**Kick-off: glue dispensing cell with a six-axis arm**

Plants that bond housings and panels want a complete glue dispensing cell: a six-axis arm on a floor frame, two work stands, a glue valve and a heated pail pump. One stand is loaded while the arm works at the other. The plants run two shifts, maintain the cells with their own fitters and pay for every repair. We plan 100 cells a year.

What it must do:
- carry 60 kg at the flange, centred up to 150 mm ahead of it and 150 mm off its axis, because customers later fit heavier heads
- reach 1,800 mm from the first axis to the wrist centre, in every direction round the base
- swing half a turn in 2 s
- return to a point within 0.1 mm
- dispense glue at 40 bar and 60 °C, and shut off if air or power fails
- carry 1,000 N spread over the table, with work surfaces no higher than 850 mm

What it must fit:
- a floor area of 3.7 x 1.5 m for frame and stands; arm, hoses, cables and pump don't count
- 2,000 kg in all, pump included
- floor anchors M16, three-phase 400 V, air at 6 bar, 20 litre pails
- tool interface ISO 9409-1-100-6-M8
- electrical safety to EN 60204-1

The control cabinet is a separate project.

After a collision or an overrun, a fitter must get the arm working again without lifting it off its base. Nozzles get changed weekly, with glue in the line.

The making cost should stay under 70,000 euros, pump included. We are a machine builder with a welding shop and a machine shop; a jobbing foundry serves us. No single tool may cost more than 8,000 euros, and the assembly bay's hoist lifts one tonne.

**Design reasoning**

**What the loads ask of each axis**

The payload's centre lies 215 + 150 mm from the wrist centre and 150 mm off the axis: 395 mm.

| Axis | Worst steady load | Rated / peak |
|---|---|---|
| A1 | none from weight; about 800 kg m² to swing (estimate) | 2,800 / 7,000 N m |
| A2 | payload 1,200 + wrist 580 + forearm 700 + link 400 = about 2,900 N m | 3,400 / 8,500 |
| A3 | payload 720 + wrist 290 + forearm about 80 = about 1,100 N m | 1,550 / 3,900 |
| A4, A5 | 60 x 9.81 x 0.395 = 232, plus about 15 for the hand | 260 / 650 and 268 / 670 |
| A6 | 60 x 9.81 x 0.15 = 88 N m | 220 / 550 |

**Decisions**

1. **Stands on opposite sides of the arm.** Side by side, a 920 mm table and a 1,042 mm stand need 1,962 mm of a 1,500 mm width. In line with the arm between them they fit, and the loader stays half a turn from the nozzle. It can be there in 1.7 s, or reach over its own back, so each stand needs a light curtain that cuts the drives unless safe monitoring of A1 to A3 finds the arm at the other.

2. **A welded frame under everything.** A solid 40 mm plate of 3.0 x 1.06 m weighs 1,000 kg and takes the cell past 2,000 kg. I use 150 x 100 x 6 hollow section, with 15 and 35 mm plates only under the arm. The 35 mm plate gives the foot's M20 screws their thread. Eight pads take the floor anchors.

3. **Link lengths from the reach.** A2 stands 350 mm out from A1, the link is 850 mm, and the wrist lies 820 mm along and 145 mm above A3. Stretched, that is 350 + 850 + 833 = 2,033 mm.

4. **Wrist motors behind the elbow.** A motor on the hand spares three shafts, but 6.6 kg at 0.15 m adds 10 N m to A4 and A5, and A4 has only about 13 left. So three motors sit behind A3 and drive through two tubes and a rod, one inside another. The price is mitre gears, belts and coupled axes, which the controller compensates.

5. **One-sided link arm.** A fork needs a second bearing in line with each reducer. The cycloidal reducers have their own angular-contact bearings, so the link hangs on them alone, and the other side is free for motors and cables. Nineteen M12 at 85 mm radius hold A2: 19 x 65 kN x 0.15 x 0.085 m = 15.7 kN m against 8.5 at peak.

6. **Few kinds of drive, for the cost aim.** A1 and A2 share a 22 N m motor: 22 x 150 = 3,300 and 22 x 185 = 4,070 N m before losses. A3 has 12 N m x 156 = 1,870. A5 and A6 share a 57:1 reducer. Position comes from the motors' resolvers; six output encoders would cost more and add cables. The resolver board must read each resolver in two channels and secure the angles on its one data pair, so that the cabinet's safety controller can rely on them.

7. **An overrun stop that trails.** A1 travels ±185°, so a fixed pin would block it before a full turn. A dog under the column pushes a polyurethane buffer between two steel shoes along a groove, 42° each way, until the far shoe meets the groove's end at ±186°. Arm and payload bring ½ x 800 x 2.23² = 2 kJ. The buffer should end at 57 kN, an estimate still to be tested; at 245 mm that is 14 kN m. Eight M12 hold 8 x 65 x 0.15 x 0.205 = 16 kN m, and two dowels back them. But the screws stand on half a ring, so the 57 kN also pushes the stop sideways, which leaves friction no reserve: dowels and holes have to be worked out before release. A2, A3 and A5 have plain polyurethane buffers.

8. **A valve that shuts by itself.** Glue at 40 bar pushes the 6 mm needle with 4 x 28.3 = 113 N, and the seal may drag with 95 N. The spring gives about 295 N when shut and 455 N when open. The 40 mm cylinder pulls 1,144 mm² x 0.6 = 686 N. The seat is separate from the nozzle, so the nozzle unscrews with the valve shut. A 60 W heater warms the body, and a 5 mm phenolic sheet keeps that heat from the wrist.

9. **Harness through the base, glue hose outside.** The harness rises through A1's 80 mm bore with 1,500 mm between clamps, so ±185° twists it by 123° a metre. The harness is about 40 mm thick, so a heated 35 mm hose beside it would all but fill the bore, and the two would rub as they twist. So the hose runs over the skid and through rings on the arm, which limits the travel (see the check).

**Making the pieces, at 100 a year**

- *Sand castings.* A die for the column or link would pass the 8,000 euro limit; patterns should stay under it. Base, column, link arm and wrist body are ductile iron. Forearm, swing housing and shroud are A356, the forearm heat-treated to T6: iron weighs 2.6 times as much, and each extra kilogram at the forearm's middle costs A2 about 11 N m. The shapes get 1.5° of draft, 3 mm of stock on machined faces, and openings that carry the cores.
- *Skid and stands.* S235 tube is sawn and welded, with a 5 mm vent in each tube. Plates are laser-cut; the 35 mm one is plasma-cut, and its threads follow after welding.
- *Stops.* Dog and shoes are milled C45; the horned rings are laser-cut S355, 20 mm thick.
- *Shafts and flange.* Turned steel; the bearing journals are ground.
- *Valve.* The body is milled 6061, needle and seat are hardened 420 stainless, and the gland is bronze.
- *Covers.* 6061, laser-cut; the wrist's gear cover is milled.
- *Bought.* Motors, reducers, bearings, seals, gears, belts, cylinder, clamps, sockets and the pump. A plant can reorder the wear parts.

**Assembly**

1. Weld and paint skid and stands; screw on the table plate.
2. Pin and bolt the base down.
3. Join column, dog, A1 reducer and its stop on the bench; set them on the base and screw from below.
4. Add the A2 reducer, the big motors and the link arm.
5. Bolt on the forearm with its A3 drive.
6. Build the wrist with its shafts aside and slide it into the forearm; add belts and motors from behind.
7. Fit the dispensing head, then harness, shroud halves, connector panel and glue hose.
8. Master each axis with a gauge pin through two links.

No single lift passes one tonne as long as skid and arm are moved apart: the skid with its stands is about 850 kg, the arm about 665.

**Service**

- After an overrun the shroud halves come off sideways. The stop's screws and dowels are drawn through a hole in the column's floor as A1 is turned, and the stop slides out. The last screw needs A1 at 129°, past the glue hose's 120°, so the hose must come off the arm first. The arm stays on its base.
- Two windows above the elbow give access to the A4 and A5 motors' belts and their pulleys' set screws.
- Each gear chamber in the wrist has two plugs.

**Check against the brief**

- Floor area: met, 3,280 x 1,310 mm over table, plugs and anchor pads.
- Surface height: met, 770 mm on both stands; the fixture stand's locating pins rise to 900 mm.
- Interfaces: met; 18 mm holes for M16 anchors, the ISO tool flange, 400 V motors, a valve that opens at 6 bar, a pump for 20 litre pails.
- Mass: to be tested; estimated at 1,700 kg.
- Payload: **missed for lasting use**, since at peak torque the forearm's neck carries about twice what it endures (see the weak spots). The drives are to be tested; A4 has the least margin, about 5%.
- Two shifts: life not shown. The hours that reducers, belts, bearings, twisting harness and hose last have to be worked out from the plants' cycle.
- Loading one stand while the arm works at the other: **missed** without the light curtains. Their distance from the stands follows from the arm's stopping time, which has to be measured at full speed and payload. The reset button stands on the table and must move to where nobody inside a curtain can reach it.
- Reach: met by the bare arm, 2,033 mm; to be tested with the glue hose on.
- Every direction: **missed with the glue hose on.** The bare arm turns ±185°; the hose allows ±120° on A1 and ±60° on A4 and A6, set in software and tried at commissioning. The stands' middles lie near ±90°. A rotary hose chain round the base must replace the loop; its bend radius has to be worked out, and whether it clears the table and the panel's cables and lets the shroud halves off.
- Half turn in 2 s: to be tested; 180/128 s plus 0.26 s for the ramps gives 1.7 s.
- 0.1 mm: to be tested, since no encoder sees the reducers' wind-up.
- Table load: met. Even with all 1,000 N along the edge 315 mm outside the legs, 315 N m on 920 x 10²/6 mm³ makes 21 MPa on average. If only the width of two 70 mm leg caps bore it, less their 18 mm countersinks, it would be about 180 MPa, against S235's yield of 235. A free corner bends most, so heavy fixtures belong between the legs.
- Glue at 40 bar and 60 °C: to be tested. Shut-off: 295 - 113 - 95 leaves 87 N on the seat; to be tested.
- Electrical safety: **missed** without a second stop button; the rest is to be tested. The stop cuts the drives, valve, heaters and pump, and the arm's earth doesn't pass through a plug. The only stop button is on the table; the fixture stand needs one too.
- Repair on the base: met after an overrun; **missed** if a collision damages the A1 reducer, since the arm stands on it. Do you accept a lift for this one repair?
- Nozzle change with glue in the line: the separate seat allows it; to be tested together with the shut-off. Only a spring holds back 40 bar of hot glue, so the pump has a drain valve opposite the hose's outlet. The fitter shuts off the pump's air and opens this valve over a can before he unscrews the nozzle. Whether a stiff glue lets go at the hose's far end too is part of the test.
- Cost: not costed. The making cost has to be worked out against 70,000 euros, and the dearest pattern against 8,000, from suppliers' and foundry's prices. Patterns instead of dies, shared drives and no output encoders serve it.

Weak spots, all still open: the forearm's neck beside A3 is its most stressed place, at an estimated 120 MPa at peak torque, still to be tested. Even in T6, sand-cast A356 endures about 60 MPa, and a crack drops the load: the neck needs thicker walls, worked out for fatigue, at some cost to A2's margin. The hose's loop hangs about 0.5 m outside the skid, inside the fence, until the hose chain replaces it. Full speed needs the floor anchors, which the site must set first. A4 and A6 have no mechanical stops; an overrun could burst the hot hose, so the cabinet's safety controller must monitor A1, A4 and A6 and cut drives and pump just past the software limits. How far each axis then runs on, and whether the hose bears it, is to be tested.

To the buyer: the model that follows doesn't have the light curtains, the reset button's new place, the second stop button, the thicker neck and the hose chain yet. The monitoring has still to be built into the resolver board and the cabinet, which is a separate project. All these, the sums for the A1 stop's dowels and your answer on the A1 reducer hold up its release.

design.py (build123d, millimetres) builds the pieces and their assembly, and ends with product, the parts list, where each made piece names the folder of its shop programs. Part 1 of 5:

FILE: design.py
"""Glue dispensing cell: a six-axis arm of the 60 kg class on a welded skid with two work stands, a needle valve at its flange and a pail pump behind it.

In the arm's own frames x points forward along the link, y to its left (the motor side) and z up.
"""
import math
from bisect import bisect
from dataclasses import dataclass, replace
from functools import cache
from itertools import accumulate

from build123d import *


# ---------------------------------------------------------------- words for sizes
@dataclass(frozen=True)
class Facing:
    """A milled face or pocket: all metal inside the outline goes, from the plane up to `high`; a round boss of diameter `keep` stays."""
    plane: Plane
    outline: list  # circles (x, y, r), anticlockwise, with a band stretched round them
    high: float = 10
    keep: float = 0


@dataclass(frozen=True)
class Seat:
    """A bored seat under the plane, with a lead-in chamfer."""
    plane: Plane
    d: float
    depth: float
    cored: float = 0
    lead: float = 0.5


@dataclass(frozen=True)
class PinSlot:
    """A short slot under the plane, whose flanks fit a dowel."""
    plane: Plane
    outline: list
    depth: float


@dataclass(frozen=True)
class Undercut:
    """A ring cut from the side, under the plane: a circlip groove, or the back of a flange."""
    plane: Plane
    inner: float
    outer: float
    width: float
    inside: bool = False


@dataclass(frozen=True)
class Track:
    """A curved groove about the plane's origin, between two radii and `half` degrees each way: all metal in it goes, from the plane up to `high`."""
    plane: Plane
    inner: float
    outer: float
    half: float
    high: float
    corner: float = 0


@dataclass(frozen=True)
class Splined:
    """The spline on a shaft's end, along z."""
    start: float
    end: float


@dataclass(frozen=True)
class Holes:
    """Drilled, countersunk, tapped or reamed holes under the plane; `sunk` is a counterbore's diameter and depth."""
    plane: Plane
    points: list
    d: float
    depth: float
    kind: str = "drill"
    blind: bool = False
    sunk: tuple = (0, 0)


@dataclass(frozen=True)
class Motor:
    name: str
    side: float
    length: float
    flange: float
    pilot: float
    circle: float
    screw: float
    shaft: float
    stub: float
    key: float
    socket: float
    kg: float
    hollow: float = 0


@dataclass(frozen=True)
class Reducer:
    name: str
    ratio: float
    d: float  # case flange
    flange: float
    spigot: float
    back: float
    nose: float
    hub: float  # output carrier
    high: float
    pilot: float
    case_holes: list
    case_screw: float
    hub_holes: list
    hub_screw: float
    shaft: float  # input gear shaft
    reach: float
    kg: float
    grip: float = 0  # if given, the screws pass through the carrier and the case is tapped
    offset: float = 0
    bore: float = 0
    pin: tuple = ()  # the carrier's dowel: diameter, length and depth in the carrier
    pin_at: tuple = ()
    case_pins: tuple = ()  # dowel holes of the same size in the case flange
    gauge_at: tuple = ()  # where the mastering pin passes the case flange
    shares: tuple = (380, 590, 30)  # of each kg, the grams in case, carrier and input shaft


@dataclass(frozen=True)
class Tube:
    w: float
    h: float
    wall: float
    length: float
    mitred: bool = False
    pin_at: float = 0


def polar(r, angle):
    return r * math.cos(math.radians(angle)), r * math.sin(math.radians(angle))


def ring(circle, count, start=0.0):
    return [polar(circle / 2, start + 360 * k / count) for k in range(count)]


def corners(x, y):
    return [(x, y), (-x, y), (-x, -y), (x, -y)]


def disc(d, x=0.0, y=0.0):
    return [(x, y, d / 2)]


def oblong(w, h, r):
    return [(x, y, r) for x, y in corners(w / 2 - r, h / 2 - r)]


def slot(d, at, shift, angle):
    dx, dy = polar(shift, angle)
    return [(at[0] + way * dx, at[1] + way * dy, d / 2) for way in (1, -1)]


def wedge(inner, outer, start, end, r):
    """A block between two radii, whose end faces point at the origin."""
    return [(*polar(at, angle + side * math.degrees(math.asin(r / at))), r) for at, angle, side in ((inner + r, start, 1), (outer - r, start, 1), (outer - r, end, -1), (inner + r, end, -1))]


def mirrored(points):
    return [(x, -y) for x, y in points]


def grown(outline, by):
    return [(x, y, r + by) for x, y, r in outline]


def stepped(start, *steps):
    """The profile of a shaft or bore, from its start and each step's diameter and end."""
    return [p for (_, z0), (d, z1) in zip([(0, start), *steps], steps) for p in ((d, z0), (d, z1))]


def eased(profile, by, inside=False):
    """The profile with a chamfer at each end."""
    (d0, z0), (d1, z1), way = profile[0], profile[-1], 2 * by if inside else -2 * by
    first = [(d0 + way, z0), (d0, z0 + by)] if profile[1][0] == d0 else [profile[0]]
    last = [(d1, z1 - by), (d1 + way, z1)] if profile[-2][0] == d1 else [profile[-1]]
    return first + profile[1:-1] + last


def up(x, y, z, turn=0.0):
    return Plane((x, y, z), (*polar(1, turn), 0), (0, 0, 1))


def down(x, y, z):
    return Plane((x, y, z), (1, 0, 0), (0, 0, -1))


def near(x, y, z, turn=0.0):
    return Plane((x, y, z), (polar(1, turn)[0], 0, polar(1, turn)[1]), (0, 1, 0))


def far(x, y, z):
    return Plane((x, y, z), (1, 0, 0), (0, -1, 0))


def front(x, y, z):
    return Plane((x, y, z), (0, 1, 0), (1, 0, 0))


def rear(x, y, z):
    return Plane((x, y, z), (0, -1, 0), (-1, 0, 0))


def radial(r, z, angle):
    return Plane((*polar(r, angle), z), (0, 0, 1), (*polar(1, angle), 0))


def tapped(plane, points, d, depth):
    return Holes(plane, points, d, depth, "tap", blind=True)


def reamed(plane, points, d, depth):
    return Holes(plane, points, d, depth, "ream", blind=True)


# ---------------------------------------------------------------- standards and fits
PITCH = {3: 0.5, 4: 0.7, 5: 0.8, 6: 1, 8: 1.25, 10: 1.5, 12: 1.75, 16: 1.5, 20: 2.5}  # M16 is the fine thread of ports and sockets
CLEAR = {3: 3.4, 4: 4.5, 5: 5.5, 6: 6.6, 8: 9, 10: 11, 12: 13.5, 20: 22}  # ISO 273 medium
CORE = {3: 2.5, 4: 3.3, 5: 4.2, 6: 5, 8: 6.8, 10: 8.5, 12: 10.2, 16: 14.5, 20: 17.5}
HEAD = {3: 5.5, 4: 7, 5: 8.5, 6: 10, 8: 13, 10: 16, 12: 18, 20: 30}  # ISO 4762
SUNK = {6: (11, 6.5), 8: (14, 8.5), 12: (19, 13)}
SINK = {5: 11.2, 8: 17.9}  # ISO 10642
CENTRE = [(0, 0)]
PRESS, CUP_PRESS, SLIDE, PLAY, SLIP, LARGE_PLAY = 0.02, 0.015, 0.005, 0.04, 0.05, 0.18  # on the diameter; CUP_PRESS is N6, SLIDE h5
STOCK, DRAFT = 3, 1.5  # of the sand castings
EDGE_BREAK, PLASMA_BREAK = 0.5, 1.5  # chamfers on the open edges of cut pieces that are too large to tumble
KEY_W, KEY_L, KEY_SEAT, KEY_WAY = 4, 16, 2.5, 1.8  # DIN 6885 A 4 x 4 x 16 on the thin-walled tubes, in steel hubs: 52 MPa at A5's peak torque
# The 12 mm shaft ends have fine involute splines, with a neck for the cutter to run out in. At A5's peak torque the flanks bear 13 MPa and the neck 70.
# Gears and pulleys are pressed on, tight on the flanks; only the A6 motor slides
SPLINE_D, SPLINE_MODULE, SPLINE_TEETH, SPLINE_ANGLE, SPLINE_PRESS, SPLINE_PLAY = 12, 0.4, 27, 25, 0.01, 0.02
SPLINE_TIP, SPLINE_ROOT, SPLINE_NECK, RUN_OUT = round(SPLINE_MODULE * (SPLINE_TEETH + 2), 1), round(SPLINE_MODULE * (SPLINE_TEETH - 2.5), 1), 9.6, 5
PILOT_H, SET_SCREW, NUT_H, LUG_RING_T, FOOT_WASHER = 4, 4, 6.8, 1, (37, 21, 3)
# Ball bearings are C3, on k5 journals and in J6 seats; one of each shaft's bearings locates it, and the other floats.
BEARINGS = {"6002": (15, 32, 9), "6202": (15, 35, 11), "6005": (25, 47, 12), "6905": (25, 42, 9), "6908": (40, 62, 12), "6910": (50, 72, 12)}
WET_BEARINGS = ("6002", "6202", "6005", "6905")  # open, in the gears' grease
SHAFT_SEALS = {"Cross shaft seal": (15, 35, 7), "Tube seal": (25, 47, 7)}  # DIN 3760 A
NEEDLES, THRUST_BEARING, FLOAT = {"HK1210": (12, 16, 10), "HK1214-RS": (12, 16, 14), "HK2512": (25, 32, 12)}, (12, 21, 5), 0.5
CLIPS = {22: (23, 1, 2.5), 35: (37, 1.5, 3.4), 47: (49.5, 1.75, 4.4), 62: (65, 2, 5.5)}  # DIN 472 by bore: groove, thickness, breadth
SHAFT_CLIP, END_WASHER, END_SCREW = (23.9, 1.2, 3), (16, 4.3, 1.5), (4, 10)  # DIN 471 25; washer and screw on the end of a shaft
TRUNNION_CLIP, TRUNNION_GROOVE = (47, 2, 5.1), 2.15  # DIN 471 50, and the width of its groove
PLUG_D, PLUG_L = 16, 8  # DIN 906 M16 x 1.5


def clip_groove(shoulder, bore):
    """The groove of a circlip that lies on the plane."""
    groove, thick, _ = CLIPS[bore]
    return Undercut(shoulder.offset(thick + 0.1), bore, groove, thick + 0.1, inside=True)


# ---------------------------------------------------------------- axes and pose
A2_X, A2_Z, LINK, FOREARM, AXIS_Z, HAND = 350, 345, 850, 820, 145, 215
RANGES = {"A1": (-185, 185), "A2": (-140, 35), "A3": (-120, 158), "A4": (-350, 350), "A5": (-125, 125), "A6": (-350, 350)}
OVERRUN = 1  # the buffers of A1, A2, A3 and A5 are met this far beyond the controller's ranges
# At these angles a gauge pin drops through a reamed hole in each of the axis's two links; the controller then stores the resolver's angle.
MASTERING, GAUGE_PIN, WRIST_GAUGE_PIN = {"A1": -45, "A2": -45, "A3": 90, "A4": 0, "A5": 0, "A6": 0}, 10, 6
POSE = {"A1": -34, "A2": -36.5, "A3": 70.5, "A4": -20, "A5": -35.7, "A6": 16.5}

# ---------------------------------------------------------------- bought drives
SERVO = "AC servo motor 400 V {} with 24 V brake, resolver and Pt1000 winding sensor"
BIG = Motor(SERVO.format("22 N m 3600 rpm 14 A"), 155, 350, 14, 130, 165, 10, 32, 58, 10, 22, 25)  # IEC 60072 flange FF165
MID = Motor(SERVO.format("12 N m 3600 rpm 8 A"), 130, 290, 12, 110, 145, 8, 24, 55, 8, 16, 14)  # JEM 1446 flange FF145
SMALL = Motor(SERVO.format("6 N m 3600 rpm 4.5 A"), 100, 200, 12, 95, 115, 6, 19, 55, 6, 16, 6.6)  # IEC 60072 flange FF115
HOLLOW = replace(SMALL, name=SERVO.format("5 N m 3600 rpm 3.8 A, hollow shaft splined to order,"), shaft=24, stub=6, hollow=SPLINE_D)
CAP_L, SOCKET_Y, SIGNAL_SOCKET, HOLLOW_DEPTH = 40, 14, 12, 28
CYCLO = "sealed cycloidal reducer {} with angular-contact main bearings"
GEAR_1 = Reducer(CYCLO.format("3136 N m 150:1, hollow,"), 150, 440, 90, 370, 7, 370, 340, 160, 110, ring(410, 16, 11.25), 12, ring(290, 12)[1:], 12, 50, 0, 80, grip=62, offset=130, bore=80,
                 pin=(12, 40, 20), pin_at=ring(290, 1, 45), case_pins=[polar(205, side * 45) for side in (1, -1)])
GEAR_2 = Reducer(CYCLO.format("3724 N m 185:1"), 185, 295, 34, 250, 60, 250, 210, 64, 100, ring(273, 24, 7.5), 10, ring(170, 20)[1:], 12, 50, 78, 42, pin=GEAR_1.pin, pin_at=ring(170, 1))
GEAR_3 = Reducer(CYCLO.format("1600 N m 156:1"), 156, 238, 28, 200, 50, 200, 165, 54, 80, ring(220, 20, 9), 8, ring(128, 14)[1:], 12, 40, 64, 22, pin=GEAR_2.pin, pin_at=ring(128, 1))
GEAR_5 = Reducer(CYCLO.format("268 N m 57:1"), 57, 140, 14, 112, 26, 114, 102, 30, 47, ring(125, 16, 11.25), 5, ring(88, 12, 15), 6, 18, 28, 5.6,
                 pin=(8, 20, 12), pin_at=ring(88, 1, 270), gauge_at=ring(125, 1, 90), shares=(280, 700, 20))
GEAR_4 = Reducer(CYCLO.format("260 N m 63:1, hollow,"), 63, 160, 16, 130, 26, 134, 116, 30, 60, ring(148, 10), 6, ring(90, 10), 8, 50, 40, 7, grip=24, bore=36, gauge_at=ring(148, 1, 90))
TUBE_SOCKET, INPUT_COLLAR, INPUT_STUB = 30, 4, 16
# The pilots of A1 to A3 centre their links, so the dowels have diamond heads: these clock within 0.05 mm, and their holes may stray 0.18 mm toward or from the axis.
DIAMOND_D, DIAMOND_LAND, DIAMOND_FLANK = 11.92, 3, 30  # across the lands, a land's width, and the flanks' angle

# ---------------------------------------------------------------- end stops: a pin with a polyurethane sleeve meets a horn
STOP_R, STOP_T, STOP_BOSS, STOP_DEPTH, BUFFER = {"A1": 245, "A2": 180, "A3": 152}, 20, 64, 40, (60, 36, 30)
STOP_PIN = (eased(stepped(-STOP_DEPTH, (BUFFER[1] + 3 * PRESS, BUFFER[2]), (46, BUFFER[2] + 4)), 1),
            [Holes(up(0, 0, BUFFER[2] + 4), CENTRE, GAUGE_PIN, STOP_DEPTH + BUFFER[2] + 4, "ream")])
HORN_OUT, HORN_WIDE = 20, 30
# the reducer, and the way from the axis to the stop pin at the two ends of the travel
STOP_RINGS = {"A2": (GEAR_2, -RANGES["A2"][1] - OVERRUN, -RANGES["A2"][0] + OVERRUN), "A3": (GEAR_3, 180 + RANGES["A3"][0] - OVERRUN, 180 + RANGES["A3"][1] + OVERRUN)}


def astride(width):
    """Inner and outer radius of what lies on the path of the A1 stop."""
    return STOP_R["A1"] - width / 2, STOP_R["A1"] + width / 2


# A1 turns more than once, so its stop trails: a dog under the column pushes a curved buffer between two steel shoes along a groove, until the far shoe meets the groove's end.
# Dog, shoes and buffer lie in one line. At full speed, reach and payload, arm and rotor bring 2 kJ: the buffer (100 MPa) gives 71 of its 188 mm, ends at 57 kN, and then just fills the groove.
DOG_W, DOG_HALF, DOG_H, DOG_POCKET, DOG_HOLES = 24, 9, 64, 12, [(STOP_R["A1"] - 1.5, side * 22) for side in (1, -1)]
DOG, A1_GAUGE = wedge(*astride(DOG_W), -DOG_HALF, DOG_HALF, 5), (STOP_R["A1"], 0)
STOP_DOG = DOG, DOG_H, [Holes(up(0, 0, DOG_H), DOG_HOLES, CLEAR[12], DOG_H, sunk=SUNK[12]), Holes(up(0, 0, DOG_H), [A1_GAUGE], CLEAR[GAUGE_PIN], DOG_H)]
DRAG_W, DRAG_H, DRAG_HALF, SHOE_ANGLE = 42, 36, 22, 5
GROOVE_W, GROOVE_H, GROOVE_R, GATE_W = 54, 46, 6, 32  # the dog passes through a gate in each end of the groove
SHOE_W, SHOE_H, SHOE_GRIP = GROOVE_W - 1, GROOVE_H - 0.6, 14
DRAG_ENDS = [Rot(flip, 0, 0) * Rot(0, 0, DRAG_HALF) for flip in (0, 180)]
SHOE_SEAT = near(STOP_R["A1"], 0, 0)
DRAG_BUFFER, DRAG_BUFFER_CUTS = (*astride(DRAG_W), DRAG_HALF), [tapped(Plane(end * SHOE_SEAT.location), CENTRE, 6, 18) for end in DRAG_ENDS]
SHOE, SHOE_CUTS = wedge(*astride(SHOE_W), 0, SHOE_ANGLE, GROOVE_R), [Holes(SHOE_SEAT.offset(SHOE_GRIP + 9), CENTRE, CLEAR[6], SHOE_GRIP + 9, sunk=(SUNK[6][0], 9))]
DRAG = RANGES["A1"][1] + OVERRUN - 180 + DOG_HALF + SHOE_ANGLE + DRAG_HALF
DOWEL_STRAY, DOWEL_SLOT_H = 0.7, 24  # the slot's room each way, and the height of its flanks
DRAG_PLATE, PULL_DOWEL = (GEAR_1.nose / 2 + 3, 286, 84), (GEAR_1.pin[0], 60)  # inner and outer radius, and half its angle
DRAG_PLATE_T, SKIM = 58, 1  # between the milled seats of reducer and keeper, so that no play hangs on the rolled thickness
DRAG_PLATE_HOLES, DRAG_PLATE_GRIP, DRAG_TOP = [p for p in GEAR_1.case_holes if p[0] > 0], DRAG_PLATE_T + SKIM - SUNK[12][1], up(0, 0, DRAG_PLATE_T)
GROOVE = Track(DRAG_TOP.offset(-GROOVE_H), *astride(GROOVE_W), DRAG + DRAG_HALF + SHOE_ANGLE, GROOVE_H, GROOVE_R)
KEEPER, KEEPER_T, KEEPER_HOLES = (astride(GATE_W)[1], DRAG_PLATE[1], 76), 6, [polar(278, 18 * k) for k in range(-4, 5)]
KEEPER_CUTS = [Holes(up(0, 0, KEEPER_T), KEEPER_HOLES, 5, KEEPER_T, "sink")]
DRAG_PLATE_CUTS = [
    Track(down(0, 0, 0), DRAG_PLATE[0] - 3, GEAR_1.d / 2 + 2, DRAG_PLATE[2] + 4, SKIM),
    Holes(down(0, 0, 0), DRAG_PLATE_HOLES, CLEAR[12], DRAG_PLATE_GRIP + 2, blind=True),
    reamed(down(0, 0, 0), mirrored(GEAR_1.case_pins[:1]), PULL_DOWEL[0] + PRESS, DRAG_PLATE_GRIP + 2),
    PinSlot(down(*GEAR_1.case_pins[1], 0), slot(PULL_DOWEL[0] + PRESS, (0, 0), DOWEL_STRAY, 90), DOWEL_SLOT_H + 1),
    Track(DRAG_TOP, GROOVE.inner, DRAG_PLATE[1] + 3, DRAG_PLATE[2] + 4, SKIM),
    GROOVE,
    *(Track(GROOVE.plane.rotated((0, 0, side * (GROOVE.half + DRAG_PLATE[2]) / 2)), *astride(GATE_W), (DRAG_PLATE[2] - GROOVE.half) / 2 + 4, GROOVE_H) for side in (1, -1)),
    Holes(DRAG_TOP.offset(SKIM), DRAG_PLATE_HOLES + GEAR_1.case_pins, CORE[12], SUNK[12][1], blind=True, sunk=SUNK[12]),
    Holes(DRAG_TOP, GEAR_1.case_pins[1:], CORE[12], SUNK[12][1], blind=True, sunk=(CLEAR[12], DRAG_PLATE_T - DOWEL_SLOT_H)),
    tapped(DRAG_TOP, KEEPER_HOLES, 5, 12),
]

# ---------------------------------------------------------------- skid and stands
SKID_W, SKID_L, SKID_Y, PAD_T = 1060, 3000, -60, 10
RAIL = Tube(150, 100, 6, SKID_L, mitred=True)
END = replace(RAIL, length=SKID_W)
CROSS = replace(RAIL, length=SKID_W - 2 * RAIL.w, mitred=False)
CROSS_Y = (-1080, -930, -330, 330, 870)
SKID_TOP, VENT = PAD_T + RAIL.h, 5
PAD_W, PAD_L, ANCHOR_D, ANCHOR_X = 280, 210, 18, 110
PADS = [(-570, -1480, 180), (-520, -370, 180), (-460, 450, 180), (-460, 1380, 180), (460, -1480, 0), (460, -370, 0), (460, 450, 0), (460, 1380, 0)]
DECK_W, DECK_L, DECK_T, DECK_Y = 1010, 1100, 15, 130
BED_W, BED_L, BED_T, BED_Y = 860, 900, 35, 50
TOP_Z, TOP_W, TOP_L, TOP_T, TOP_X, TOP_Y = 770, 920, 1000, 10, 70, -1250
TABLE_X, TABLE_Y, LEG_X, LEG_Y, CAP_W = 10, -1295, 330, 230, 70
LEG = Tube(50, 50, 4, TOP_Z - 2 * TOP_T - SKID_TOP)
TABLE_LONG, TABLE_SHORT = Tube(40, 40, 4, 2 * LEG_X - LEG.w), Tube(40, 40, 4, 2 * LEG_Y - LEG.w)
LEGS = [(TABLE_X + x, TABLE_Y + y) for x, y in corners(LEG_X, LEG_Y)]
START_BOX, START_AT, START_HOLES = (150, 130, 85), (-310, -1640), [(-60, -50), (60, 50)]
STOP_BOX, STOP_AT, STOP_HOLES = (68, 68, 55), (80, -1560), [(-25, -25), (25, 25)]
FIXTURE_HOLES, FIXTURE_D = [(-160, -1215), (115, -1420), (440, -1665)], 18
STAND_Y, POST_X, POST_Y, BRACE_Z, SIDE_T = 1115, 490, 270, 490, 6
SLEEPER = Tube(100, 100, 5, 1030)
TOP_SIDE, TOP_CROSS = Tube(40, 40, 4, 700, pin_at=280), Tube(40, 40, 4, 2 * POST_X - 40, pin_at=-340)
POST = Tube(40, 40, 4, TOP_Z - TOP_SIDE.h - SKID_TOP - SLEEPER.h)
BRACE_LONG, BRACE_SHORT = Tube(30, 30, 3, 2 * POST_X - POST.w), Tube(30, 30, 3, 2 * POST_Y - POST.w)
STAND_PIN = [(8, -52), (8, -39.5), (6, -39.5), (6, -36), (16, -36), (16, 1), (40, 1), (40, 30), (14, 45), (14, 120), (8, 130)]  # (diameter, z); its nut clamps the rail's lower wall only
TABLE_SINKS, GLAND_L = [Holes(up(0, 0, TOP_T), [(x - TOP_X, y - TOP_Y) for x, y in LEGS], 8, TOP_T, "sink")], 22
BOX_SCREWS = [(at[0] + x - TOP_X, at[1] + y - TOP_Y) for at, holes in ((START_AT, START_HOLES), (STOP_AT, STOP_HOLES)) for x, y in holes]
# flat pieces: outline, thickness, holes
ANCHOR_PAD = oblong(PAD_W, PAD_L, 5), PAD_T, [Holes(up(ANCHOR_X, 0, PAD_T), CENTRE, ANCHOR_D, PAD_T)]
DECK_PLATE = oblong(DECK_W, DECK_L, 10), DECK_T, []
LEG_CAP = oblong(CAP_W, CAP_W, 5), TOP_T, [Holes(up(0, 0, TOP_T), CENTRE, 8, TOP_T, "tap")]
SLEEPER_PLATE = oblong(2 * POST_Y + SLEEPER.w, SLEEPER.h, 3), SIDE_T, []
TABLE_PLATE = oblong(TOP_W, TOP_L, 5), TOP_T, [Holes(up(-TOP_X, -TOP_Y, TOP_T), FIXTURE_HOLES, FIXTURE_D, TOP_T), Holes(up(0, 0, TOP_T), BOX_SCREWS, CLEAR[4], TOP_T)]
FIXTURE_MOUTHS = [Seat(face(x - TOP_X, y - TOP_Y, z), FIXTURE_D, TOP_T, lead=EDGE_BREAK) for face, z in ((up, TOP_T), (down, 0)) for x, y in FIXTURE_HOLES]

# ---------------------------------------------------------------- cable brackets and clamps
CLAMP_W, CLAMP_H, CLAMP_L, CLAMP_GRIP, CLAMP_THREAD, CLAMP_HOLES = 71, 58, 30, 44, 12, [(0, -26), (0, 26)]  # DIN 3015 group 5
# Each bore is under the size of what it holds. The drum clamp is screwed from its front, the others through their brackets from behind, where a driver has room.
CLAMPS = {"Cable clamp": 38, "Conduit clamp": 42, "Hose clamp": 33.7, "Drum clamp": 32}
BRACKET_W, BRACKET_T, BRACKET_R, BRACKET_FOOT, BRACKET_REACH = 76, 6, 8, 60, 215
FOOT_HOLES = [(CLAMP_H / 2 + 27, y) for y in (-20, 20)]  # from the cable's middle
FOOT_FACE = [(CLAMP_H / 2 + BRACKET_FOOT / 2 + x, y, r) for x, y, r in oblong(BRACKET_FOOT + 8, BRACKET_W + 8, 11)]
BAR_W, BAR_T, BAR_R, BAR_FOOT, BAR_CLAMPS = 50, 10, 15, 80, (376, 456)
BAR_HOLES = [(62, y) for y in (-12, 12)]
RING_WALL, RING_W, RING_STEM, HOSE_D, CONDUIT_D = 8, 26, 84, 35, 31
RING_SIZES = {"Hose ring": (38, RING_STEM), "Cuff ring": (CONDUIT_D, RING_STEM), "Guide ring": (64, RING_STEM), "Head ring": (CONDUIT_D, 130)}  # bore and stem
RING_STUD, BRACKET_EARTH, BAR_EARTH = 16, front(BRACKET_T, 0, 120), front(BAR_T, 0, 280)
CABLE_BRACKET = BRACKET_W, BRACKET_T, BRACKET_R, BRACKET_FOOT, BRACKET_REACH + CLAMP_L / 2, [
    Holes(up(-CLAMP_H / 2, 0, BRACKET_T), FOOT_HOLES, CLEAR[8], BRACKET_T), Holes(front(BRACKET_T, 0, BRACKET_REACH), [(y, x) for x, y in CLAMP_HOLES], CLEAR[6], BRACKET_T),
    Holes(BRACKET_EARTH, CENTRE, 6, BRACKET_T, "tap")]
HOSE_ARM = BAR_W, BAR_T, BAR_R, BAR_FOOT, BAR_CLAMPS[-1] + CLAMP_W / 2 + 5, [
    Holes(up(0, 0, BAR_T), BAR_HOLES, CLEAR[8], BAR_T), Holes(front(BAR_T, 0, 0), [(0, z + y) for z in BAR_CLAMPS for _, y in CLAMP_HOLES], CLEAR[6], BAR_T),
    Holes(BAR_EARTH, CENTRE, 6, BAR_T, "tap")]

# ---------------------------------------------------------------- base: origin under the foot
FOOT_Z, BASE_H, BASE_WALL = SKID_TOP + DECK_T + BED_T, 510, 14
FOOT, FOOT_T = oblong(640, 560, 40), 35
FOOT_BOLTS, FOOT_PINS, FOOT_PIN = corners(285, 170) + corners(130, 248), [(-298, 0), (298, 0)], (16, 50)
ROBOT_PLATE = oblong(BED_W, BED_L, 20), BED_T, [Holes(up(0, -BED_Y, BED_T), FOOT_BOLTS, 20, BED_T, "tap"), Holes(up(0, -BED_Y, BED_T), FOOT_PINS, FOOT_PIN[0], BED_T, "ream")]
SKIRT_D, NECK_D, NECK_Z, COLLAR_D, COLLAR_T = 480, 330, 210, 450, 30
RIBS, RIB_T, RIB = 8, 18, [(160, 200), (232, 30), (268, 30), (268, 44), (172, 228), (160, 228)]
LUG_TURN, LUG_T, LUG, LUG_EYE = 135, 30, [(190, 415, 45), (345, 425, 35)], 30
BOX_X, BOX_Z, BOX_W, BOX_H, BOX_WALL = 235, 330, 200, 220, 18
TONGUE = [(225, 28, 12), (120, 28, 12), (120, -28, 12), (225, -28, 12)]  # carries the lower cable bracket, behind the connector panel
PANEL_HOLES, PANEL_T = corners(BOX_W / 2 - 11, BOX_H / 2 - 11), 5
PANEL = front(BOX_X, 0, BOX_Z)
BASE_CABLE = up(70, 0, FOOT_T)
COLLAR_HOLES = GEAR_1.case_holes[1:-1]  # none over the connector box
BASE_CUTS = [
    Facing(down(0, 0, 0), grown(FOOT, 3)),
    Holes(down(0, 0, 0), FOOT_BOLTS, CLEAR[20], FOOT_T),
    Holes(down(0, 0, 0), FOOT_PINS, FOOT_PIN[0] + SLIP, FOOT_T, "ream"),
    Holes(down(0, 0, 0), [(BASE_CABLE.origin.X + x, y) for x, y in FOOT_HOLES], 8, FOOT_T, "tap"),
    Facing(up(0, 0, BASE_H), disc(COLLAR_D + 6)),
    Seat(up(0, 0, BASE_H), GEAR_1.spigot, GEAR_1.back + 1, NECK_D - 2 * BASE_WALL, 1),
    Undercut(up(0, 0, BASE_H - COLLAR_T), 384, COLLAR_D + 6, 6),
    Holes(up(0, 0, BASE_H), COLLAR_HOLES, CLEAR[12], COLLAR_T),
    Facing(PANEL, oblong(BOX_W + 6, BOX_H + 6, 12)),
    tapped(PANEL, PANEL_HOLES, 6, 15),
]
BASE_GAUGE = [Holes(down(0, 0, LUG[0][1] - LUG[0][2]), [polar(STOP_R["A1"], 180 - MASTERING["A1"])], GAUGE_PIN, 2 * LUG[0][2], "ream")]
MOTOR_SOCKET, MOTOR_SOCKET_AT, MOTOR_SOCKET_CUT, MOTOR_SOCKET_HOLES = (140, 46, 28), (0, 58), (112, 36), corners(65, 16)  # size 24 B housing
DATA_AT, AIR_AT, EARTH_AT, TOOL_AT, BULKHEAD_D, BULKHEAD_L = (-55, 8), (-15, 8), (66, 8), (22, 8), 16, 18
EARTH_BAR_W, EARTH_BAR_T, TERMINAL_D, TERMINAL_PITCH = 14, 8, 4.5, 6.5  # the bar is clamped between the earth stud's inner nuts
TERMINALS = [(0, 13 + k * TERMINAL_PITCH) for k in range(10)]
BOARD_W, BOARD_H, BOARD_R, BOARD_T, BOARD_AT, BOARD_HOLES, STANDOFF = 150, 80, 3, 1.6, (0, -48), corners(70, 35), 14
SOCKET_FLANGE, SOCKET_BACK, STANDOFF_D = 4, 14, 4.2
CONNECTOR_PANEL = oblong(BOX_W, BOX_H, 12), PANEL_T, [
    Facing(up(*MOTOR_SOCKET_AT, 0), oblong(*MOTOR_SOCKET_CUT, 3), PANEL_T),
    Holes(up(0, 0, PANEL_T), PANEL_HOLES, CLEAR[6], PANEL_T),
    Holes(up(0, 0, PANEL_T), [EARTH_AT], 8, PANEL_T, "tap"),
    Holes(up(0, 0, PANEL_T), [DATA_AT, AIR_AT, TOOL_AT], BULKHEAD_D, PANEL_T, "tap"),
    Holes(up(*MOTOR_SOCKET_AT, PANEL_T), MOTOR_SOCKET_HOLES, 4, PANEL_T, "tap"),
    Holes(up(*BOARD_AT, PANEL_T), BOARD_HOLES, STANDOFF_D, PANEL_T, "ream"),
]

# ---------------------------------------------------------------- column and shroud: origin on the A1 reducer's output face
COLUMN_Z, DRUM_D, COLUMN_WALL, FLOOR_T = FOOT_Z + BASE_H + GEAR_1.high, 470, 14, 35
RIM = Plane((0, 0, 275), z_dir=(-0.68, -0.25, 1))  # the drum's rim climbs toward the shoulder
LINK_Y, SHOULDER_D, SHOULDER_Y, RECESS_D, A2_MOTOR_Y, MOTOR_WALL = -210, 304, 40, 236, -60, 20
A2_FACE_Y = LINK_Y + GEAR_2.high
SHOULDER = [(A2_X, A2_Z, SHOULDER_D / 2), (190, 170, 95), (160, 70, 60)]
SHOULDER_ROOM = [(A2_X, A2_Z, SHOULDER_D / 2 - COLUMN_WALL), (190, 170, 95 - COLUMN_WALL), (163, 80, 45)]
CORE_WINDOW = rear(190, -52, 135), oblong(110, 110, 30)
A1_TURN, TOWER_H, TOWER_W = -120, 110, 156
A1_MOTOR = up(*polar(GEAR_1.offset, A1_TURN), TOWER_H, A1_TURN)
A2_TURN, A2_CABLE_R = 250, 140
A2_MOTOR, A2_FACE = near(A2_X, A2_MOTOR_Y, A2_Z, A2_TURN), far(A2_X, A2_FACE_Y, A2_Z)
A1_CABLE = up(0, 0, 55, 140)
A2_CABLE = near(A2_X + polar(A2_CABLE_R, A2_TURN)[0], SHOULDER_Y - 2, A2_Z + polar(A2_CABLE_R, A2_TURN)[1], A2_TURN + 80)
DRUM_TURN = 62
DRUM_CABLE = Plane((*polar(DRUM_D / 2 + 4, DRUM_TURN), 115), (*polar(1, DRUM_TURN - 90), 0), (*polar(1, DRUM_TURN), 0))  # where the shroud's edge is below it
DRUM_CUTS = [Holes(DRUM_CABLE, CLAMP_HOLES, 6, COLUMN_WALL + 5, "tap")]
DOG_EAR, DOG_EAR_H = [(235 + x, y, r) for x, y, r in oblong(70, 120, 15)], 44
# As A1 is turned, each screw and dowel of the drag plate comes under this hole in the well's floor; the plate then slides out sideways
ACCESS_D, ACCESS_AT = 22, polar(math.hypot(*GEAR_1.case_holes[0]), 130)
A2_GAUGE, GAUGE_TAB = polar(STOP_R["A2"], -MASTERING["A2"]), (28, 24)  # the tab's width and thickness
SHROUD_TURNS, SHROUD_Z, SHROUD_SEAT, SHROUD_BOSS, SEAM = (60, 105, 150), 13, 299, 20, 3  # each half comes off sideways after three flush screws
DRUM_CUTS += [tapped(radial(DRUM_D / 2, SHROUD_Z, side * angle), CENTRE, 8, 20) for angle in SHROUD_TURNS for side in (1, -1)]
UNDER_COLUMN = Plane((0, 0, 0), (*polar(1, A1_TURN), 0), (0, 0, -1))
COLUMN_CUTS = [
    Facing(UNDER_COLUMN, disc(DRUM_D + 6), 12),
    Facing(down(0, 0, 0), grown(DOG_EAR, 3)),
    Facing(down(0, 0, DOG_POCKET), grown(DOG, SLIP), DOG_POCKET),
    tapped(down(0, 0, DOG_POCKET), DOG_HOLES, 12, 22),
    reamed(down(0, 0, DOG_POCKET), [A1_GAUGE], GAUGE_PIN, 20),
    Seat(UNDER_COLUMN, GEAR_1.pilot, PILOT_H + 1, GEAR_1.bore, 1),
    tapped(UNDER_COLUMN, GEAR_1.hub_holes, 12, 21),
    reamed(UNDER_COLUMN, mirrored(GEAR_1.pin_at), GEAR_1.pin[0] + PRESS, GEAR_1.pin[1] - GEAR_1.pin[2] + 1),
    Holes(down(0, 0, 0), mirrored([ACCESS_AT]), ACCESS_D, FLOOR_T + STOCK),
    Facing(A2_FACE, disc(SHOULDER_D + 2), 6),
    Seat(A2_FACE, GEAR_2.spigot, A2_MOTOR_Y - MOTOR_WALL - A2_FACE_Y, GEAR_2.spigot - 2 * STOCK, 1),
    tapped(A2_FACE, GEAR_2.case_holes, 10, 19),
    Facing(A2_FACE, slot(2 * GAUGE_TAB[0], A2_GAUGE, 10, -MASTERING["A2"])),
    Holes(A2_FACE, [A2_GAUGE], GAUGE_PIN, GAUGE_TAB[1], "ream"),
    Facing(A2_MOTOR, disc(RECESS_D - 26), 6),
    Seat(A2_MOTOR, BIG.pilot, MOTOR_WALL + 1, BIG.pilot - 2 * STOCK, 1),
    Holes(A2_MOTOR, ring(BIG.circle, 4, 45), 10, MOTOR_WALL, "tap"),
    Facing(A2_CABLE, FOOT_FACE, 6),
    tapped(A2_CABLE, FOOT_HOLES, 8, 19),
    Facing(A1_MOTOR, oblong(TOWER_W + 3, TOWER_W + 3, 14)),
    Seat(A1_MOTOR, BIG.pilot, 8, BIG.pilot - 2 * STOCK, 1),
    tapped(A1_MOTOR, ring(BIG.circle, 4, 45), 10, 19),
    Facing(A1_CABLE, FOOT_FACE, 6),
    tapped(A1_CABLE, FOOT_HOLES, 8, 16),
]
SHROUD_RING, BEAD_H, BEAD_T = (DRUM_D + 6, 1, 8), 36, 4  # the ring's bore, underside and top; the bead runs along the upper edge
SHROUD_WALL = [(618, -188), (617, -176), (608, -160), (600, 0), (588, 200)]
SHROUD = [(602, -190), *SHROUD_WALL, (574, 200), (585, SHROUD_RING[2] + 2), (581, SHROUD_RING[2]), SHROUD_RING[::2], SHROUD_RING[:2], (580, SHROUD_RING[1]), (586, SHROUD_RING[1] - 3), (594, -160)]
SHROUD_EDGE = [(320, 14), (240, 18), (190, 28), (110, 92), (0, 158), (-125, 193), (-205, 166), (-270, 88), (-320, 20)]  # at the seam, from which edge and bead are drafted
SHROUD_CUTS = {side: [Holes(radial(SHROUD_SEAT, SHROUD_Z, side * angle), CENTRE, 8, SHROUD_SEAT - DRUM_D / 2 + 1, "sink") for angle in SHROUD_TURNS] for side in (1, -1)}

# ---------------------------------------------------------------- link arm: origin on the A2 reducer's output face, z away from the column
LINK_MID, LINK_WALL, HUB_T, ELBOW_R = 50, 11, 24, 120
LINK_ROWS = [(x, -half, half, 8, deep, (3.5, 6), LINK_MID) for x, half, deep in
             [(-148, 148, 130), (40, 147, 130), (180, 128, 130), (350, 108, 124), (540, 97, 116), (700, 105, 112), (820, 119, 110), (LINK + ELBOW_R, ELBOW_R, 110)]]
LINK_ENDS = dict(start=(-LINK_ROWS[0][0], "z"), end=(ELBOW_R, "z"))
HUBS = [(0, GEAR_2, 208, 130), (LINK, GEAR_3, 166, 110)]  # x, reducer, opening, height of the cover's seat
LINK_STOPS = STOP_R["A2"], LINK - STOP_R["A3"]
COVER_LAP, COVER_T, COVER_SCREWS = 18, 5, 6
COVER_RIM_T, COVER_RELIEF, COVER_BOSS = 8, 10, (14, 22)  # the rim is cored out from below until it is as thin as the wall, but for a boss at each screw
BAR_SEAT = Plane((398, -66, 6), (*polar(1, 110), 0), (0, 0, -1))
BAR_PAD = [(BAR_FOOT / 2 + x, y, r) for x, y, r in oblong(BAR_FOOT + 4, BAR_W + 8, 8)]
LINK_CUTS = [
    *(cut for x, gear, opening, top in HUBS for cut in (
        Facing(down(x, 0, 0), disc(gear.hub + 14)),
        Seat(down(x, 0, 0), gear.pilot, HUB_T + STOCK + 1, gear.pilot - 2 * STOCK, 1),
        Holes(down(x, 0, 0), gear.pin_at, gear.pin[0] + PRESS, HUB_T + STOCK, "ream"),
        Holes(down(x, 0, 0), gear.hub_holes, CLEAR[12], HUB_T + STOCK))),
    *(cut for x in LINK_STOPS for cut in (Facing(down(x, 0, 0), disc(STOP_BOSS + 6)), Seat(down(x, 0, 0), BUFFER[1], STOP_DEPTH))),
    Facing(BAR_SEAT, grown(BAR_PAD, 3)),
    Holes(BAR_SEAT, BAR_HOLES, 8, 16, "tap"),
    *(cut for x, gear, opening, top in HUBS for cut in (
        Facing(up(x, 0, top), disc(opening + 2 * COVER_LAP + 6)),
        Facing(up(x, 0, HUB_T), disc(opening - 8), 6),
        tapped(up(x, 0, top), ring(opening + COVER_LAP, COVER_SCREWS), 5, 13))),
]

# ---------------------------------------------------------------- forearm: origin on A3, in the arm's middle plane
ARM_REAR, ARM_FRONT, ARM_WALL, PLATE_T = 35, 600, 9, 15
ARM_BOX = [(0, -22, 42), (42, -31, 27), (101, 62, 27), (101, 133, 27), (0, 122, 42), (-101, 133, 27), (-101, 62, 27), (-42, -31, 27)]  # the rear section, round the A4 axis
ARM_BLEND, ARM_TUBE = (70, 310), ((330, 61), (520, 54))  # the box flows into a tube, which tapers
ARM_COLLAR_D, ARM_COLLAR_L, ARM_COLLAR_NECK = GEAR_4.d, 40, 136
BARREL_D, A3_MOTOR_Y, A3_WALL = 246, -84, 16
A3_FACE_Y = LINK_Y + GEAR_3.high
EAR, EAR_T = [(0, 0, 110), (-150, 0, 44)], 22
# The fairing is a hollow neck, as wide as the barrel, into which it carries the tube's side load; a lobe on the tube's core makes its room
FAIRING = [(40, -148, -72, -100, 230, (3, 4)), (110, -146, -50, -35, 230, (3, 3.5)), (200, -106, -24, 62, 200, 3), (310, -56, -16, 122, 166, 2.5)]
FAIRING_ROOM = [(56, -132, -92, 106, 156, (2, 3)), (88, -131, -82, 80, 152, (2, 3)), (112, -129, -66, 40, 154, (2, 3.5)), (128, -126, -60, 8, 186, (3, 3.5)),
                (160, -112, -50, 44, 198, (3, 3.5)), (200, -90, -40, 82, 184, 3), (270, -52, -28, 122, 160, 2.5)]
FAIRING_BLEND = 10
BULKHEAD_X, BULKHEAD_T, BULKHEAD_BOSS, BULKHEAD_LIP = 90, 22, 86, 6
BELT_C, BELT_TURN, BELT_W, BELT_PITCH, PULLEY_TEETH = 125, 31.5, 15, 5, 40  # HTD 450-5M-15
PULLEY_W, PULLEY_RIM, PULLEY_RIM_T, A5_BELT_X, A4_BELT_X = 18, 70, 2, 47, 69
BELT_LAND, BELT_BACK, BELT_TOOTH, PULLEY_ROOT = 0.57, 1.17, 1.5, 58
BELT_MOTOR_Z, BELT_MOTOR_Y = polar(BELT_C, BELT_TURN)
WRIST_MOTORS = {"A4": (-BELT_MOTOR_Y, BELT_MOTOR_Z), "A5": (BELT_MOTOR_Y, BELT_MOTOR_Z), "A6": (0, 0)}
PLATE_HOLES = [(0, 150), (100, 38), (-100, 38), (69, -2), (-69, -2)]
PLATE_PINS = [(85, 18), (-85, 18)]  # reamed in one set-up with the bearing seat in the forearm, and with the A6 motor's seat in the plate
A3_MOTOR, A3_FACE, A3_CABLE = near(0, A3_MOTOR_Y, 0), far(0, A3_FACE_Y, 0), near(-95, A3_MOTOR_Y, 0, 180)
ARM_BACK, ARM_NOSE = rear(ARM_REAR, 0, AXIS_Z), front(ARM_FRONT, 0, AXIS_Z)
RING_PADS, RING_PAD_D, RING_PAD_H = [up(500, 0, 210), up(215, 0, 250), near(200, 102, 185), near(345, 70, AXIS_Z + 15)], 30, 30
CUFF_SEAT = near(0, A3_MOTOR_Y, -92)
A3_GAUGE = polar(STOP_R["A3"], 180 + MASTERING["A3"])
# Through two windows in the top of the box the belts are hooked on and plucked, and the pulleys' set screws are tightened
HATCH, HATCH_PAD, HATCH_WINDOWS = up(70, 0, AXIS_Z + 168), oblong(64, 208, 10), [[(x - 4, y + side * 53, r) for x, y, r in oblong(46, 66, 8)] for side in (1, -1)]
HATCH_HOLES = [(x, y) for x in (-20, 22) for y in (-95, 0, 95)]
BELT_COVER = HATCH_PAD, 3, [Holes(up(0, 0, 3), HATCH_HOLES, CLEAR[4], 3)]
ARM_CUTS = [
    Facing(A3_FACE, disc(BARREL_D + 4)),
    Seat(A3_FACE, GEAR_3.spigot, A3_MOTOR_Y - A3_WALL - A3_FACE_Y, GEAR_3.spigot - 2 * STOCK, 1),
    tapped(A3_FACE, GEAR_3.case_holes, 8, 20),
    Facing(A3_FACE, slot(2 * GAUGE_TAB[0], A3_GAUGE, 10, MASTERING["A3"])),
    Holes(A3_FACE, [A3_GAUGE], GAUGE_PIN, GAUGE_TAB[1], "ream"),
    Facing(A3_MOTOR, oblong(MID.side + 4, MID.side + 4, 12), 20),
    Facing(A3_CABLE, FOOT_FACE, 6),
    Seat(A3_MOTOR, MID.pilot, A3_WALL + 1, MID.pilot - 2 * STOCK, 1),
    Holes(A3_MOTOR, ring(MID.circle, 4, 45), 8, A3_WALL, "tap"),
    Holes(A3_CABLE, FOOT_HOLES, 8, EAR_T, "tap"),
    Facing(CUFF_SEAT, disc(RING_PAD_D + 4), 6),
    Holes(CUFF_SEAT, CENTRE, 10, A3_WALL, "tap"),
    *(cut for pad in RING_PADS for cut in (Facing(pad, disc(RING_PAD_D + 4)), Holes(pad, CENTRE, 10, RING_PAD_H + 4, "tap"))),
    Facing(HATCH, grown(HATCH_PAD, 3)),
    tapped(HATCH, HATCH_HOLES, 4, 8),
    Facing(ARM_BACK, grown(ARM_BOX, 2), PLATE_T + 2),
    Facing(ARM_BACK.offset(ARM_REAR - BULKHEAD_X), disc(PULLEY_RIM + 6), 6),
    Seat(ARM_BACK.offset(ARM_REAR - BULKHEAD_X), BEARINGS["6908"][1], BULKHEAD_LIP + BEARINGS["6908"][2], 54),
    clip_groove(ARM_BACK.offset(ARM_REAR - BULKHEAD_X - BULKHEAD_LIP), BEARINGS["6908"][1]),
    tapped(ARM_BACK, PLATE_HOLES, 8, 19),
    reamed(ARM_BACK, PLATE_PINS, GEAR_5.pin[0], GEAR_5.pin[2]),
    Facing(ARM_NOSE, disc(ARM_COLLAR_D + 4)),
    Seat(ARM_NOSE, GEAR_4.spigot, GEAR_4.back + 1, 88),
    Undercut(ARM_NOSE.offset(-ARM_COLLAR_L), ARM_COLLAR_NECK, ARM_COLLAR_D + 4, 6),
    Holes(ARM_NOSE, GEAR_4.case_holes, CLEAR[6], ARM_COLLAR_L),
    reamed(ARM_NOSE, GEAR_4.gauge_at, WRIST_GAUGE_PIN, 12),
]
# The A4 and A5 motors slide this far each way along their belts, guided by their pilots; their nuts lie in grooves. The A6 motor's pilot sits in an H7 seat
MOTOR_SHIFT, MOTOR_NUT, NUT_GROOVE = 2, (10, 6, 5.2), 8
BELT_WAYS, MOTOR_SCREWS = {"A4": 90 + BELT_TURN, "A5": 90 - BELT_TURN}, ring(SMALL.circle, 4, 45)
PULLEY_WINDOWS = [slot(PULLEY_RIM + 4, WRIST_MOTORS[axis], MOTOR_SHIFT, angle) for axis, angle in BELT_WAYS.items()]

MOTOR_PLATE_CUTS = [
    Holes(up(0, 0, PLATE_T), PLATE_HOLES, CLEAR[8], PLATE_T),
    Holes(up(0, 0, PLATE_T), MOTOR_SCREWS, 6, PLATE_T, "tap"),
    *(Facing(up(0, 0, PLATE_T - PILOT_H), slot(SMALL.pilot + 0.2, WRIST_MOTORS[axis], MOTOR_SHIFT, angle), PILOT_H) for axis, angle in BELT_WAYS.items()),
    Seat(down(0, 0, 0), SMALL.pilot, PLATE_T + 0.5),
    reamed(down(0, 0, 0), mirrored(PLATE_PINS), GEAR_5.pin[0] + PRESS, 9),
    *(Facing(up(*WRIST_MOTORS[axis], NUT_GROOVE - 1), slot(CLEAR[6], p, MOTOR_SHIFT, angle), PLATE_T) for axis, angle in BELT_WAYS.items() for p in MOTOR_SCREWS),
    *(Facing(down(*WRIST_MOTORS[axis], NUT_GROOVE), slot(MOTOR_NUT[0] + 0.4, p, MOTOR_SHIFT + 1.5, -angle), NUT_GROOVE) for axis, angle in BELT_WAYS.items() for p in MOTOR_SCREWS),
]

# ---------------------------------------------------------------- wrist: origin where A4, A5 and A6 meet
WRIST_ROOT = ARM_FRONT + GEAR_4.high - FOREARM
MITRE_TEETH, BIG_MITRE, SMALL_MITRE = 25, (2.5, 11, 34, 48), (1.5, 8, 22, 31)  # module, face, hub, mounting distance
BIG_PINION = *BIG_MITRE[:3], 64  # the long hub keeps its key off the needle cups
MITRE_SCREW, SHAFT_END = 42, 15  # from the apex to the large pinion's set screw, and to the ends of the small gears' shafts
CROSS_C, PULLEY_Y, BACKLASH = 110, 88, 0.1  # the cross shafts' belt is an HTD 420-5M-15
ROOT_D, ROOT_L, HEAD_D, HEAD_Y, TRUNNION_D, CHAMBER_D, CHAMBER_Y = 112, 42, 140, 60, 60, 94, 36
NECK_ROWS = [(-165, -47, 47, -47, 47, 2.2), (-130, -41, 41, -47, 47, 2.8), (-80, -39, 39, -50, 50, 3.2), (-40, -42, 42, -52, 52, 3.2)]
A5_FACE_Y, A6_FACE_X = -(BIG_MITRE[3] + GEAR_5.reach), CROSS_C + SMALL_MITRE[3] + GEAR_5.reach
INNER_Y, OUTER_Y, SUPPORT_Y, TRUNNION_Y = 40, 64, 66, 85  # bearings of the cross shafts and of the fork
CLIP_Y, TRUNNION_CLIP_Y = OUTER_Y + BEARINGS["6202"][2], SUPPORT_Y + BEARINGS["6910"][2]
CHEEK, CHEEK_IN, CHEEK_OUT, POCKET_Y = [(0, 0, 72), (135, 0, 44)], 63, 112, TRUNNION_Y
ROLLER_AT, ROLLER_THROW, ROLLER_D, ROLLER_HUB, ROLLER_W, ROLLER_H = (CROSS_C / 2, 40), 5, 24, 18, 17, 21  # takes up 1.8 mm of belt
GEAR_POCKET = [(0, 0, 39), (CROSS_C, 0, 38)]
CROSS_BAR = [(CROSS_C, 0, 36), (138, -26, 24), (138, 26, 24)]
NOSE = [(0, 80), (56, 80), (112, 120), (140, 144), (140, A6_FACE_X + STOCK), (0, A6_FACE_X + STOCK)]
NOSE_ROOM, NOSE_ROOM_X = [(x + 6, z, r) for x, z, r in oblong(58, 44, 8)], 87
BAR_ROOM = [(113, 0, 14), (123, 0, 14)]
DRIVE_Y, DRIVE_T, GEAR_COVER_T, CHEEK_EDGE = A5_FACE_Y - GEAR_5.high, 16, 10, 5
CHEEK_BOLTS = [(x, side * z) for x, z in [(96, 16), (112, 25), (130, 29), (147, 20)] for side in (1, -1)]  # they carry A5's torque by friction
CHEEK_PINS, CHEEK_PIN = [(88, 0), (147, 0)], GEAR_5.pin[:2]
GEAR_COVER_HOLES = [(x, side * z) for x, z in [(-48, 28), (5, 56), (82, 45), (156, 22)] for side in (1, -1)]

A5_GAUGE, ROOT_LUG_X, ROOT_LUG_T = polar(54, 180 + MASTERING["A5"]), 2, 18
WRIST_BUFFER, BUFFER_X, BUFFER_Z = (20, 20, 6, 10), -100, 38  # across, high, stud; the nose's cone meets them
BUFFER_SEATS = [up(BUFFER_X, 0, BUFFER_Z), down(BUFFER_X, 0, -BUFFER_Z)]
# Each gear chamber has two plugs, to fill and to vent or drain it: their tops, which lie under the skin
HEAD_PLUGS, HAND_PLUG, CHEEK_PLUG = [front(HEAD_D / 2 - 2, 0, 0), up(0, 0, HEAD_D / 2 - 2)], up(CROSS_C + 6, 0, 46), (CROSS_C + 8, 0)


def cartridge(x, top):
    """The stepped bore of a cross shaft: a floating ball bearing behind a relief, a locating one between a shoulder and a circlip."""
    mouth, (_, inner, width), outer = near(x, top, 0), BEARINGS["6002"], BEARINGS["6202"][1]
    relief = INNER_Y + width + 3
    return [Holes(mouth, CENTRE, 25, top - CHAMBER_Y + 8, sunk=(inner + 0.5, top - relief)), Seat(mouth, outer, top - OUTER_Y, inner, 1), Seat(near(x, relief, 0), inner, relief - INNER_Y + FLOAT, 25, 0),
            clip_groove(near(x, CLIP_Y, 0), outer)]


WRIST_BACK, A5_FACE, A6_FACE = rear(WRIST_ROOT, 0, 0), far(0, A5_FACE_Y, 0), front(A6_FACE_X, 0, 0)
LOCATING_X, FLOATING_X, RELIEF_X = WRIST_ROOT + 15, -BIG_PINION[3] - BEARINGS["6905"][2], -80  # rear faces of the middle tube's two bearings
WRIST_CUTS = [
    Facing(A5_FACE, disc(HEAD_D + 4)),
    Seat(A5_FACE, GEAR_5.spigot, GEAR_5.back + 1, GEAR_5.spigot - 2 * STOCK),
    tapped(A5_FACE, GEAR_5.case_holes, 5, 13),
    Facing(near(0, TRUNNION_Y, 0), disc(TRUNNION_D + 6)),
    Facing(near(0, SUPPORT_Y, 0), disc(TRUNNION_D + 34), TRUNNION_Y - SUPPORT_Y + 4, keep=BEARINGS["6910"][0] + PRESS / 2),
    Undercut(near(0, TRUNNION_CLIP_Y + TRUNNION_GROOVE, 0), TRUNNION_CLIP[0], TRUNNION_D, TRUNNION_GROOVE),
    *cartridge(0, TRUNNION_Y),
    reamed(near(0, HEAD_Y, 0), [A5_GAUGE], WRIST_GAUGE_PIN, 12),
    Facing(WRIST_BACK, disc(ROOT_D + 4)),
    Seat(WRIST_BACK, 37, -WRIST_ROOT - 34, 32, 0),
    Seat(WRIST_BACK, BEARINGS["6905"][1] + 0.5, RELIEF_X - WRIST_ROOT, 37, 0),
    Seat(WRIST_BACK, GEAR_4.pilot, PILOT_H + 0.5, 43),
    Seat(WRIST_BACK.offset(-PILOT_H - 0.5), BEARINGS["6005"][1], LOCATING_X + BEARINGS["6005"][2] - WRIST_ROOT - PILOT_H - 0.5, 43, 1),
    clip_groove(rear(LOCATING_X, 0, 0), BEARINGS["6005"][1]),
    Seat(rear(RELIEF_X, 0, 0), BEARINGS["6905"][1], FLOAT - BIG_PINION[3] - RELIEF_X, 37, 0),
    tapped(WRIST_BACK, GEAR_4.hub_holes, 8, 18),
    Holes(WRIST_BACK.offset(1 - ROOT_LUG_X), GEAR_4.gauge_at, WRIST_GAUGE_PIN, ROOT_LUG_T + 2, "ream"),
    *(cut for seat in BUFFER_SEATS for cut in (Facing(seat, disc(WRIST_BUFFER[0] + 4)), tapped(seat, CENTRE, WRIST_BUFFER[2], WRIST_BUFFER[3] + 1.5))),
    *(Holes(seat.offset(2), CENTRE, PLUG_D, (HEAD_D - CHAMBER_D) / 2 + 1, "tap") for seat in HEAD_PLUGS),
]
HAND_CUTS = [
    Facing(near(0, CHEEK_OUT, 0), grown(CHEEK, 4)),
    Facing(near(0, POCKET_Y, 0), GEAR_POCKET, CHEEK_OUT - POCKET_Y),
    Facing(near(0, POCKET_Y, 0), disc(ROLLER_D + 2 * ROLLER_THROW + 1, *ROLLER_AT), CHEEK_OUT - POCKET_Y),
    tapped(near(0, POCKET_Y, 0), [ROLLER_AT], 5, 11),
    Seat(near(0, POCKET_Y, 0), 66, POCKET_Y - CHEEK_IN + 1, 60, 0),
    Seat(near(0, POCKET_Y, 0), BEARINGS["6910"][1], POCKET_Y - SUPPORT_Y + FLOAT, 66),
    *cartridge(CROSS_C, POCKET_Y),
    tapped(near(0, CHEEK_OUT, 0), GEAR_COVER_HOLES, 5, 12),
    Holes(near(0, CHEEK_OUT, 0), [A5_GAUGE], WRIST_GAUGE_PIN, CHEEK_OUT - CHEEK_IN, "ream"),
    Facing(far(0, DRIVE_Y, 0), grown(CROSS_BAR, 2)),
    tapped(far(0, DRIVE_Y, 0), CHEEK_BOLTS, 8, 20),
    Holes(far(0, DRIVE_Y, 0), CHEEK_PINS, CHEEK_PIN[0], 12, "ream", blind=True),
    Facing(A6_FACE, disc(HEAD_D + 4), 16),
    Seat(A6_FACE, GEAR_5.spigot, GEAR_5.back + 1, 44),
    tapped(A6_FACE, GEAR_5.case_holes, 5, 13),
    reamed(A6_FACE, GEAR_5.gauge_at, WRIST_GAUGE_PIN, 12),
    Facing(HAND_PLUG, disc(PLUG_D + 6), 20),
    Holes(HAND_PLUG, CENTRE, PLUG_D, 25, "tap"),
]
DRIVE_CHEEK_CUTS = [
    Seat(down(0, 0, 0), GEAR_5.pilot, PILOT_H + 0.5),
    Holes(down(0, 0, 0), CHEEK_PINS, CHEEK_PIN[0] + SLIP, 9, "ream", blind=True),
    reamed(down(0, 0, 0), mirrored(GEAR_5.pin_at), GEAR_5.pin[0] + PRESS, 9),
    Holes(up(0, 0, DRIVE_T), [CHEEK_PLUG], PLUG_D, DRIVE_T, "tap"),
    Holes(up(0, 0, DRIVE_T), GEAR_5.hub_holes, CLEAR[6], DRIVE_T, sunk=SUNK[6]),
    Holes(up(0, 0, DRIVE_T), CHEEK_BOLTS, CLEAR[8], DRIVE_T, sunk=SUNK[8]),
]
GEAR_COVER_CUTS = [Holes(up(0, 0, GEAR_COVER_T), GEAR_COVER_HOLES, CLEAR[5], GEAR_COVER_T), Holes(up(0, 0, GEAR_COVER_T), [A5_GAUGE], CLEAR[WRIST_GAUGE_PIN], GEAR_COVER_T),
                   *(Facing(down(x, 0, 3), disc(24), 3) for x in (0, CROSS_C))]  # room for the shafts' end screws

# the three concentric drive shafts: outside, bore, and rear and front end along the forearm
A4_TUBE = (40, 30, A4_BELT_X - 10, ARM_FRONT - GEAR_4.reach + TUBE_SOCKET - 1)
A5_TUBE = (25, 14, A5_BELT_X - 10, FOREARM - SMALL_MITRE[3] - THRUST_BEARING[2])
A6_ROD = (12, 0, ARM_REAR - PLATE_T + HOLLOW.stub - HOLLOW_DEPTH + 1, FOREARM - SHAFT_END)
COLLAR, THRUST_T, THRUST_RING, END_PLAY = (22, 8), 1, 1.5, 0.1  # a ball bearing takes the A6 pinion's thrust; the collar only keeps the rod from walking forward
A4_KEY, A5_KEY = A4_TUBE[3] - 12, FOREARM - BIG_PINION[3] + KEY_L / 2 + 1  # the middles of the tubes' front keys
ROD_SPLINES = [Splined(A6_ROD[2], A6_ROD[2] + 20), Splined(FOREARM - SMALL_MITRE[3] + RUN_OUT, A6_ROD[3])]
# the needle cups' rear faces; none lies under a keyseat, and the sealed one keeps the grease in the wrist
A4_CUP, A5_CUPS = A4_BELT_X + KEY_L / 2, (A5_KEY - 25, A5_TUBE[3] - 11)
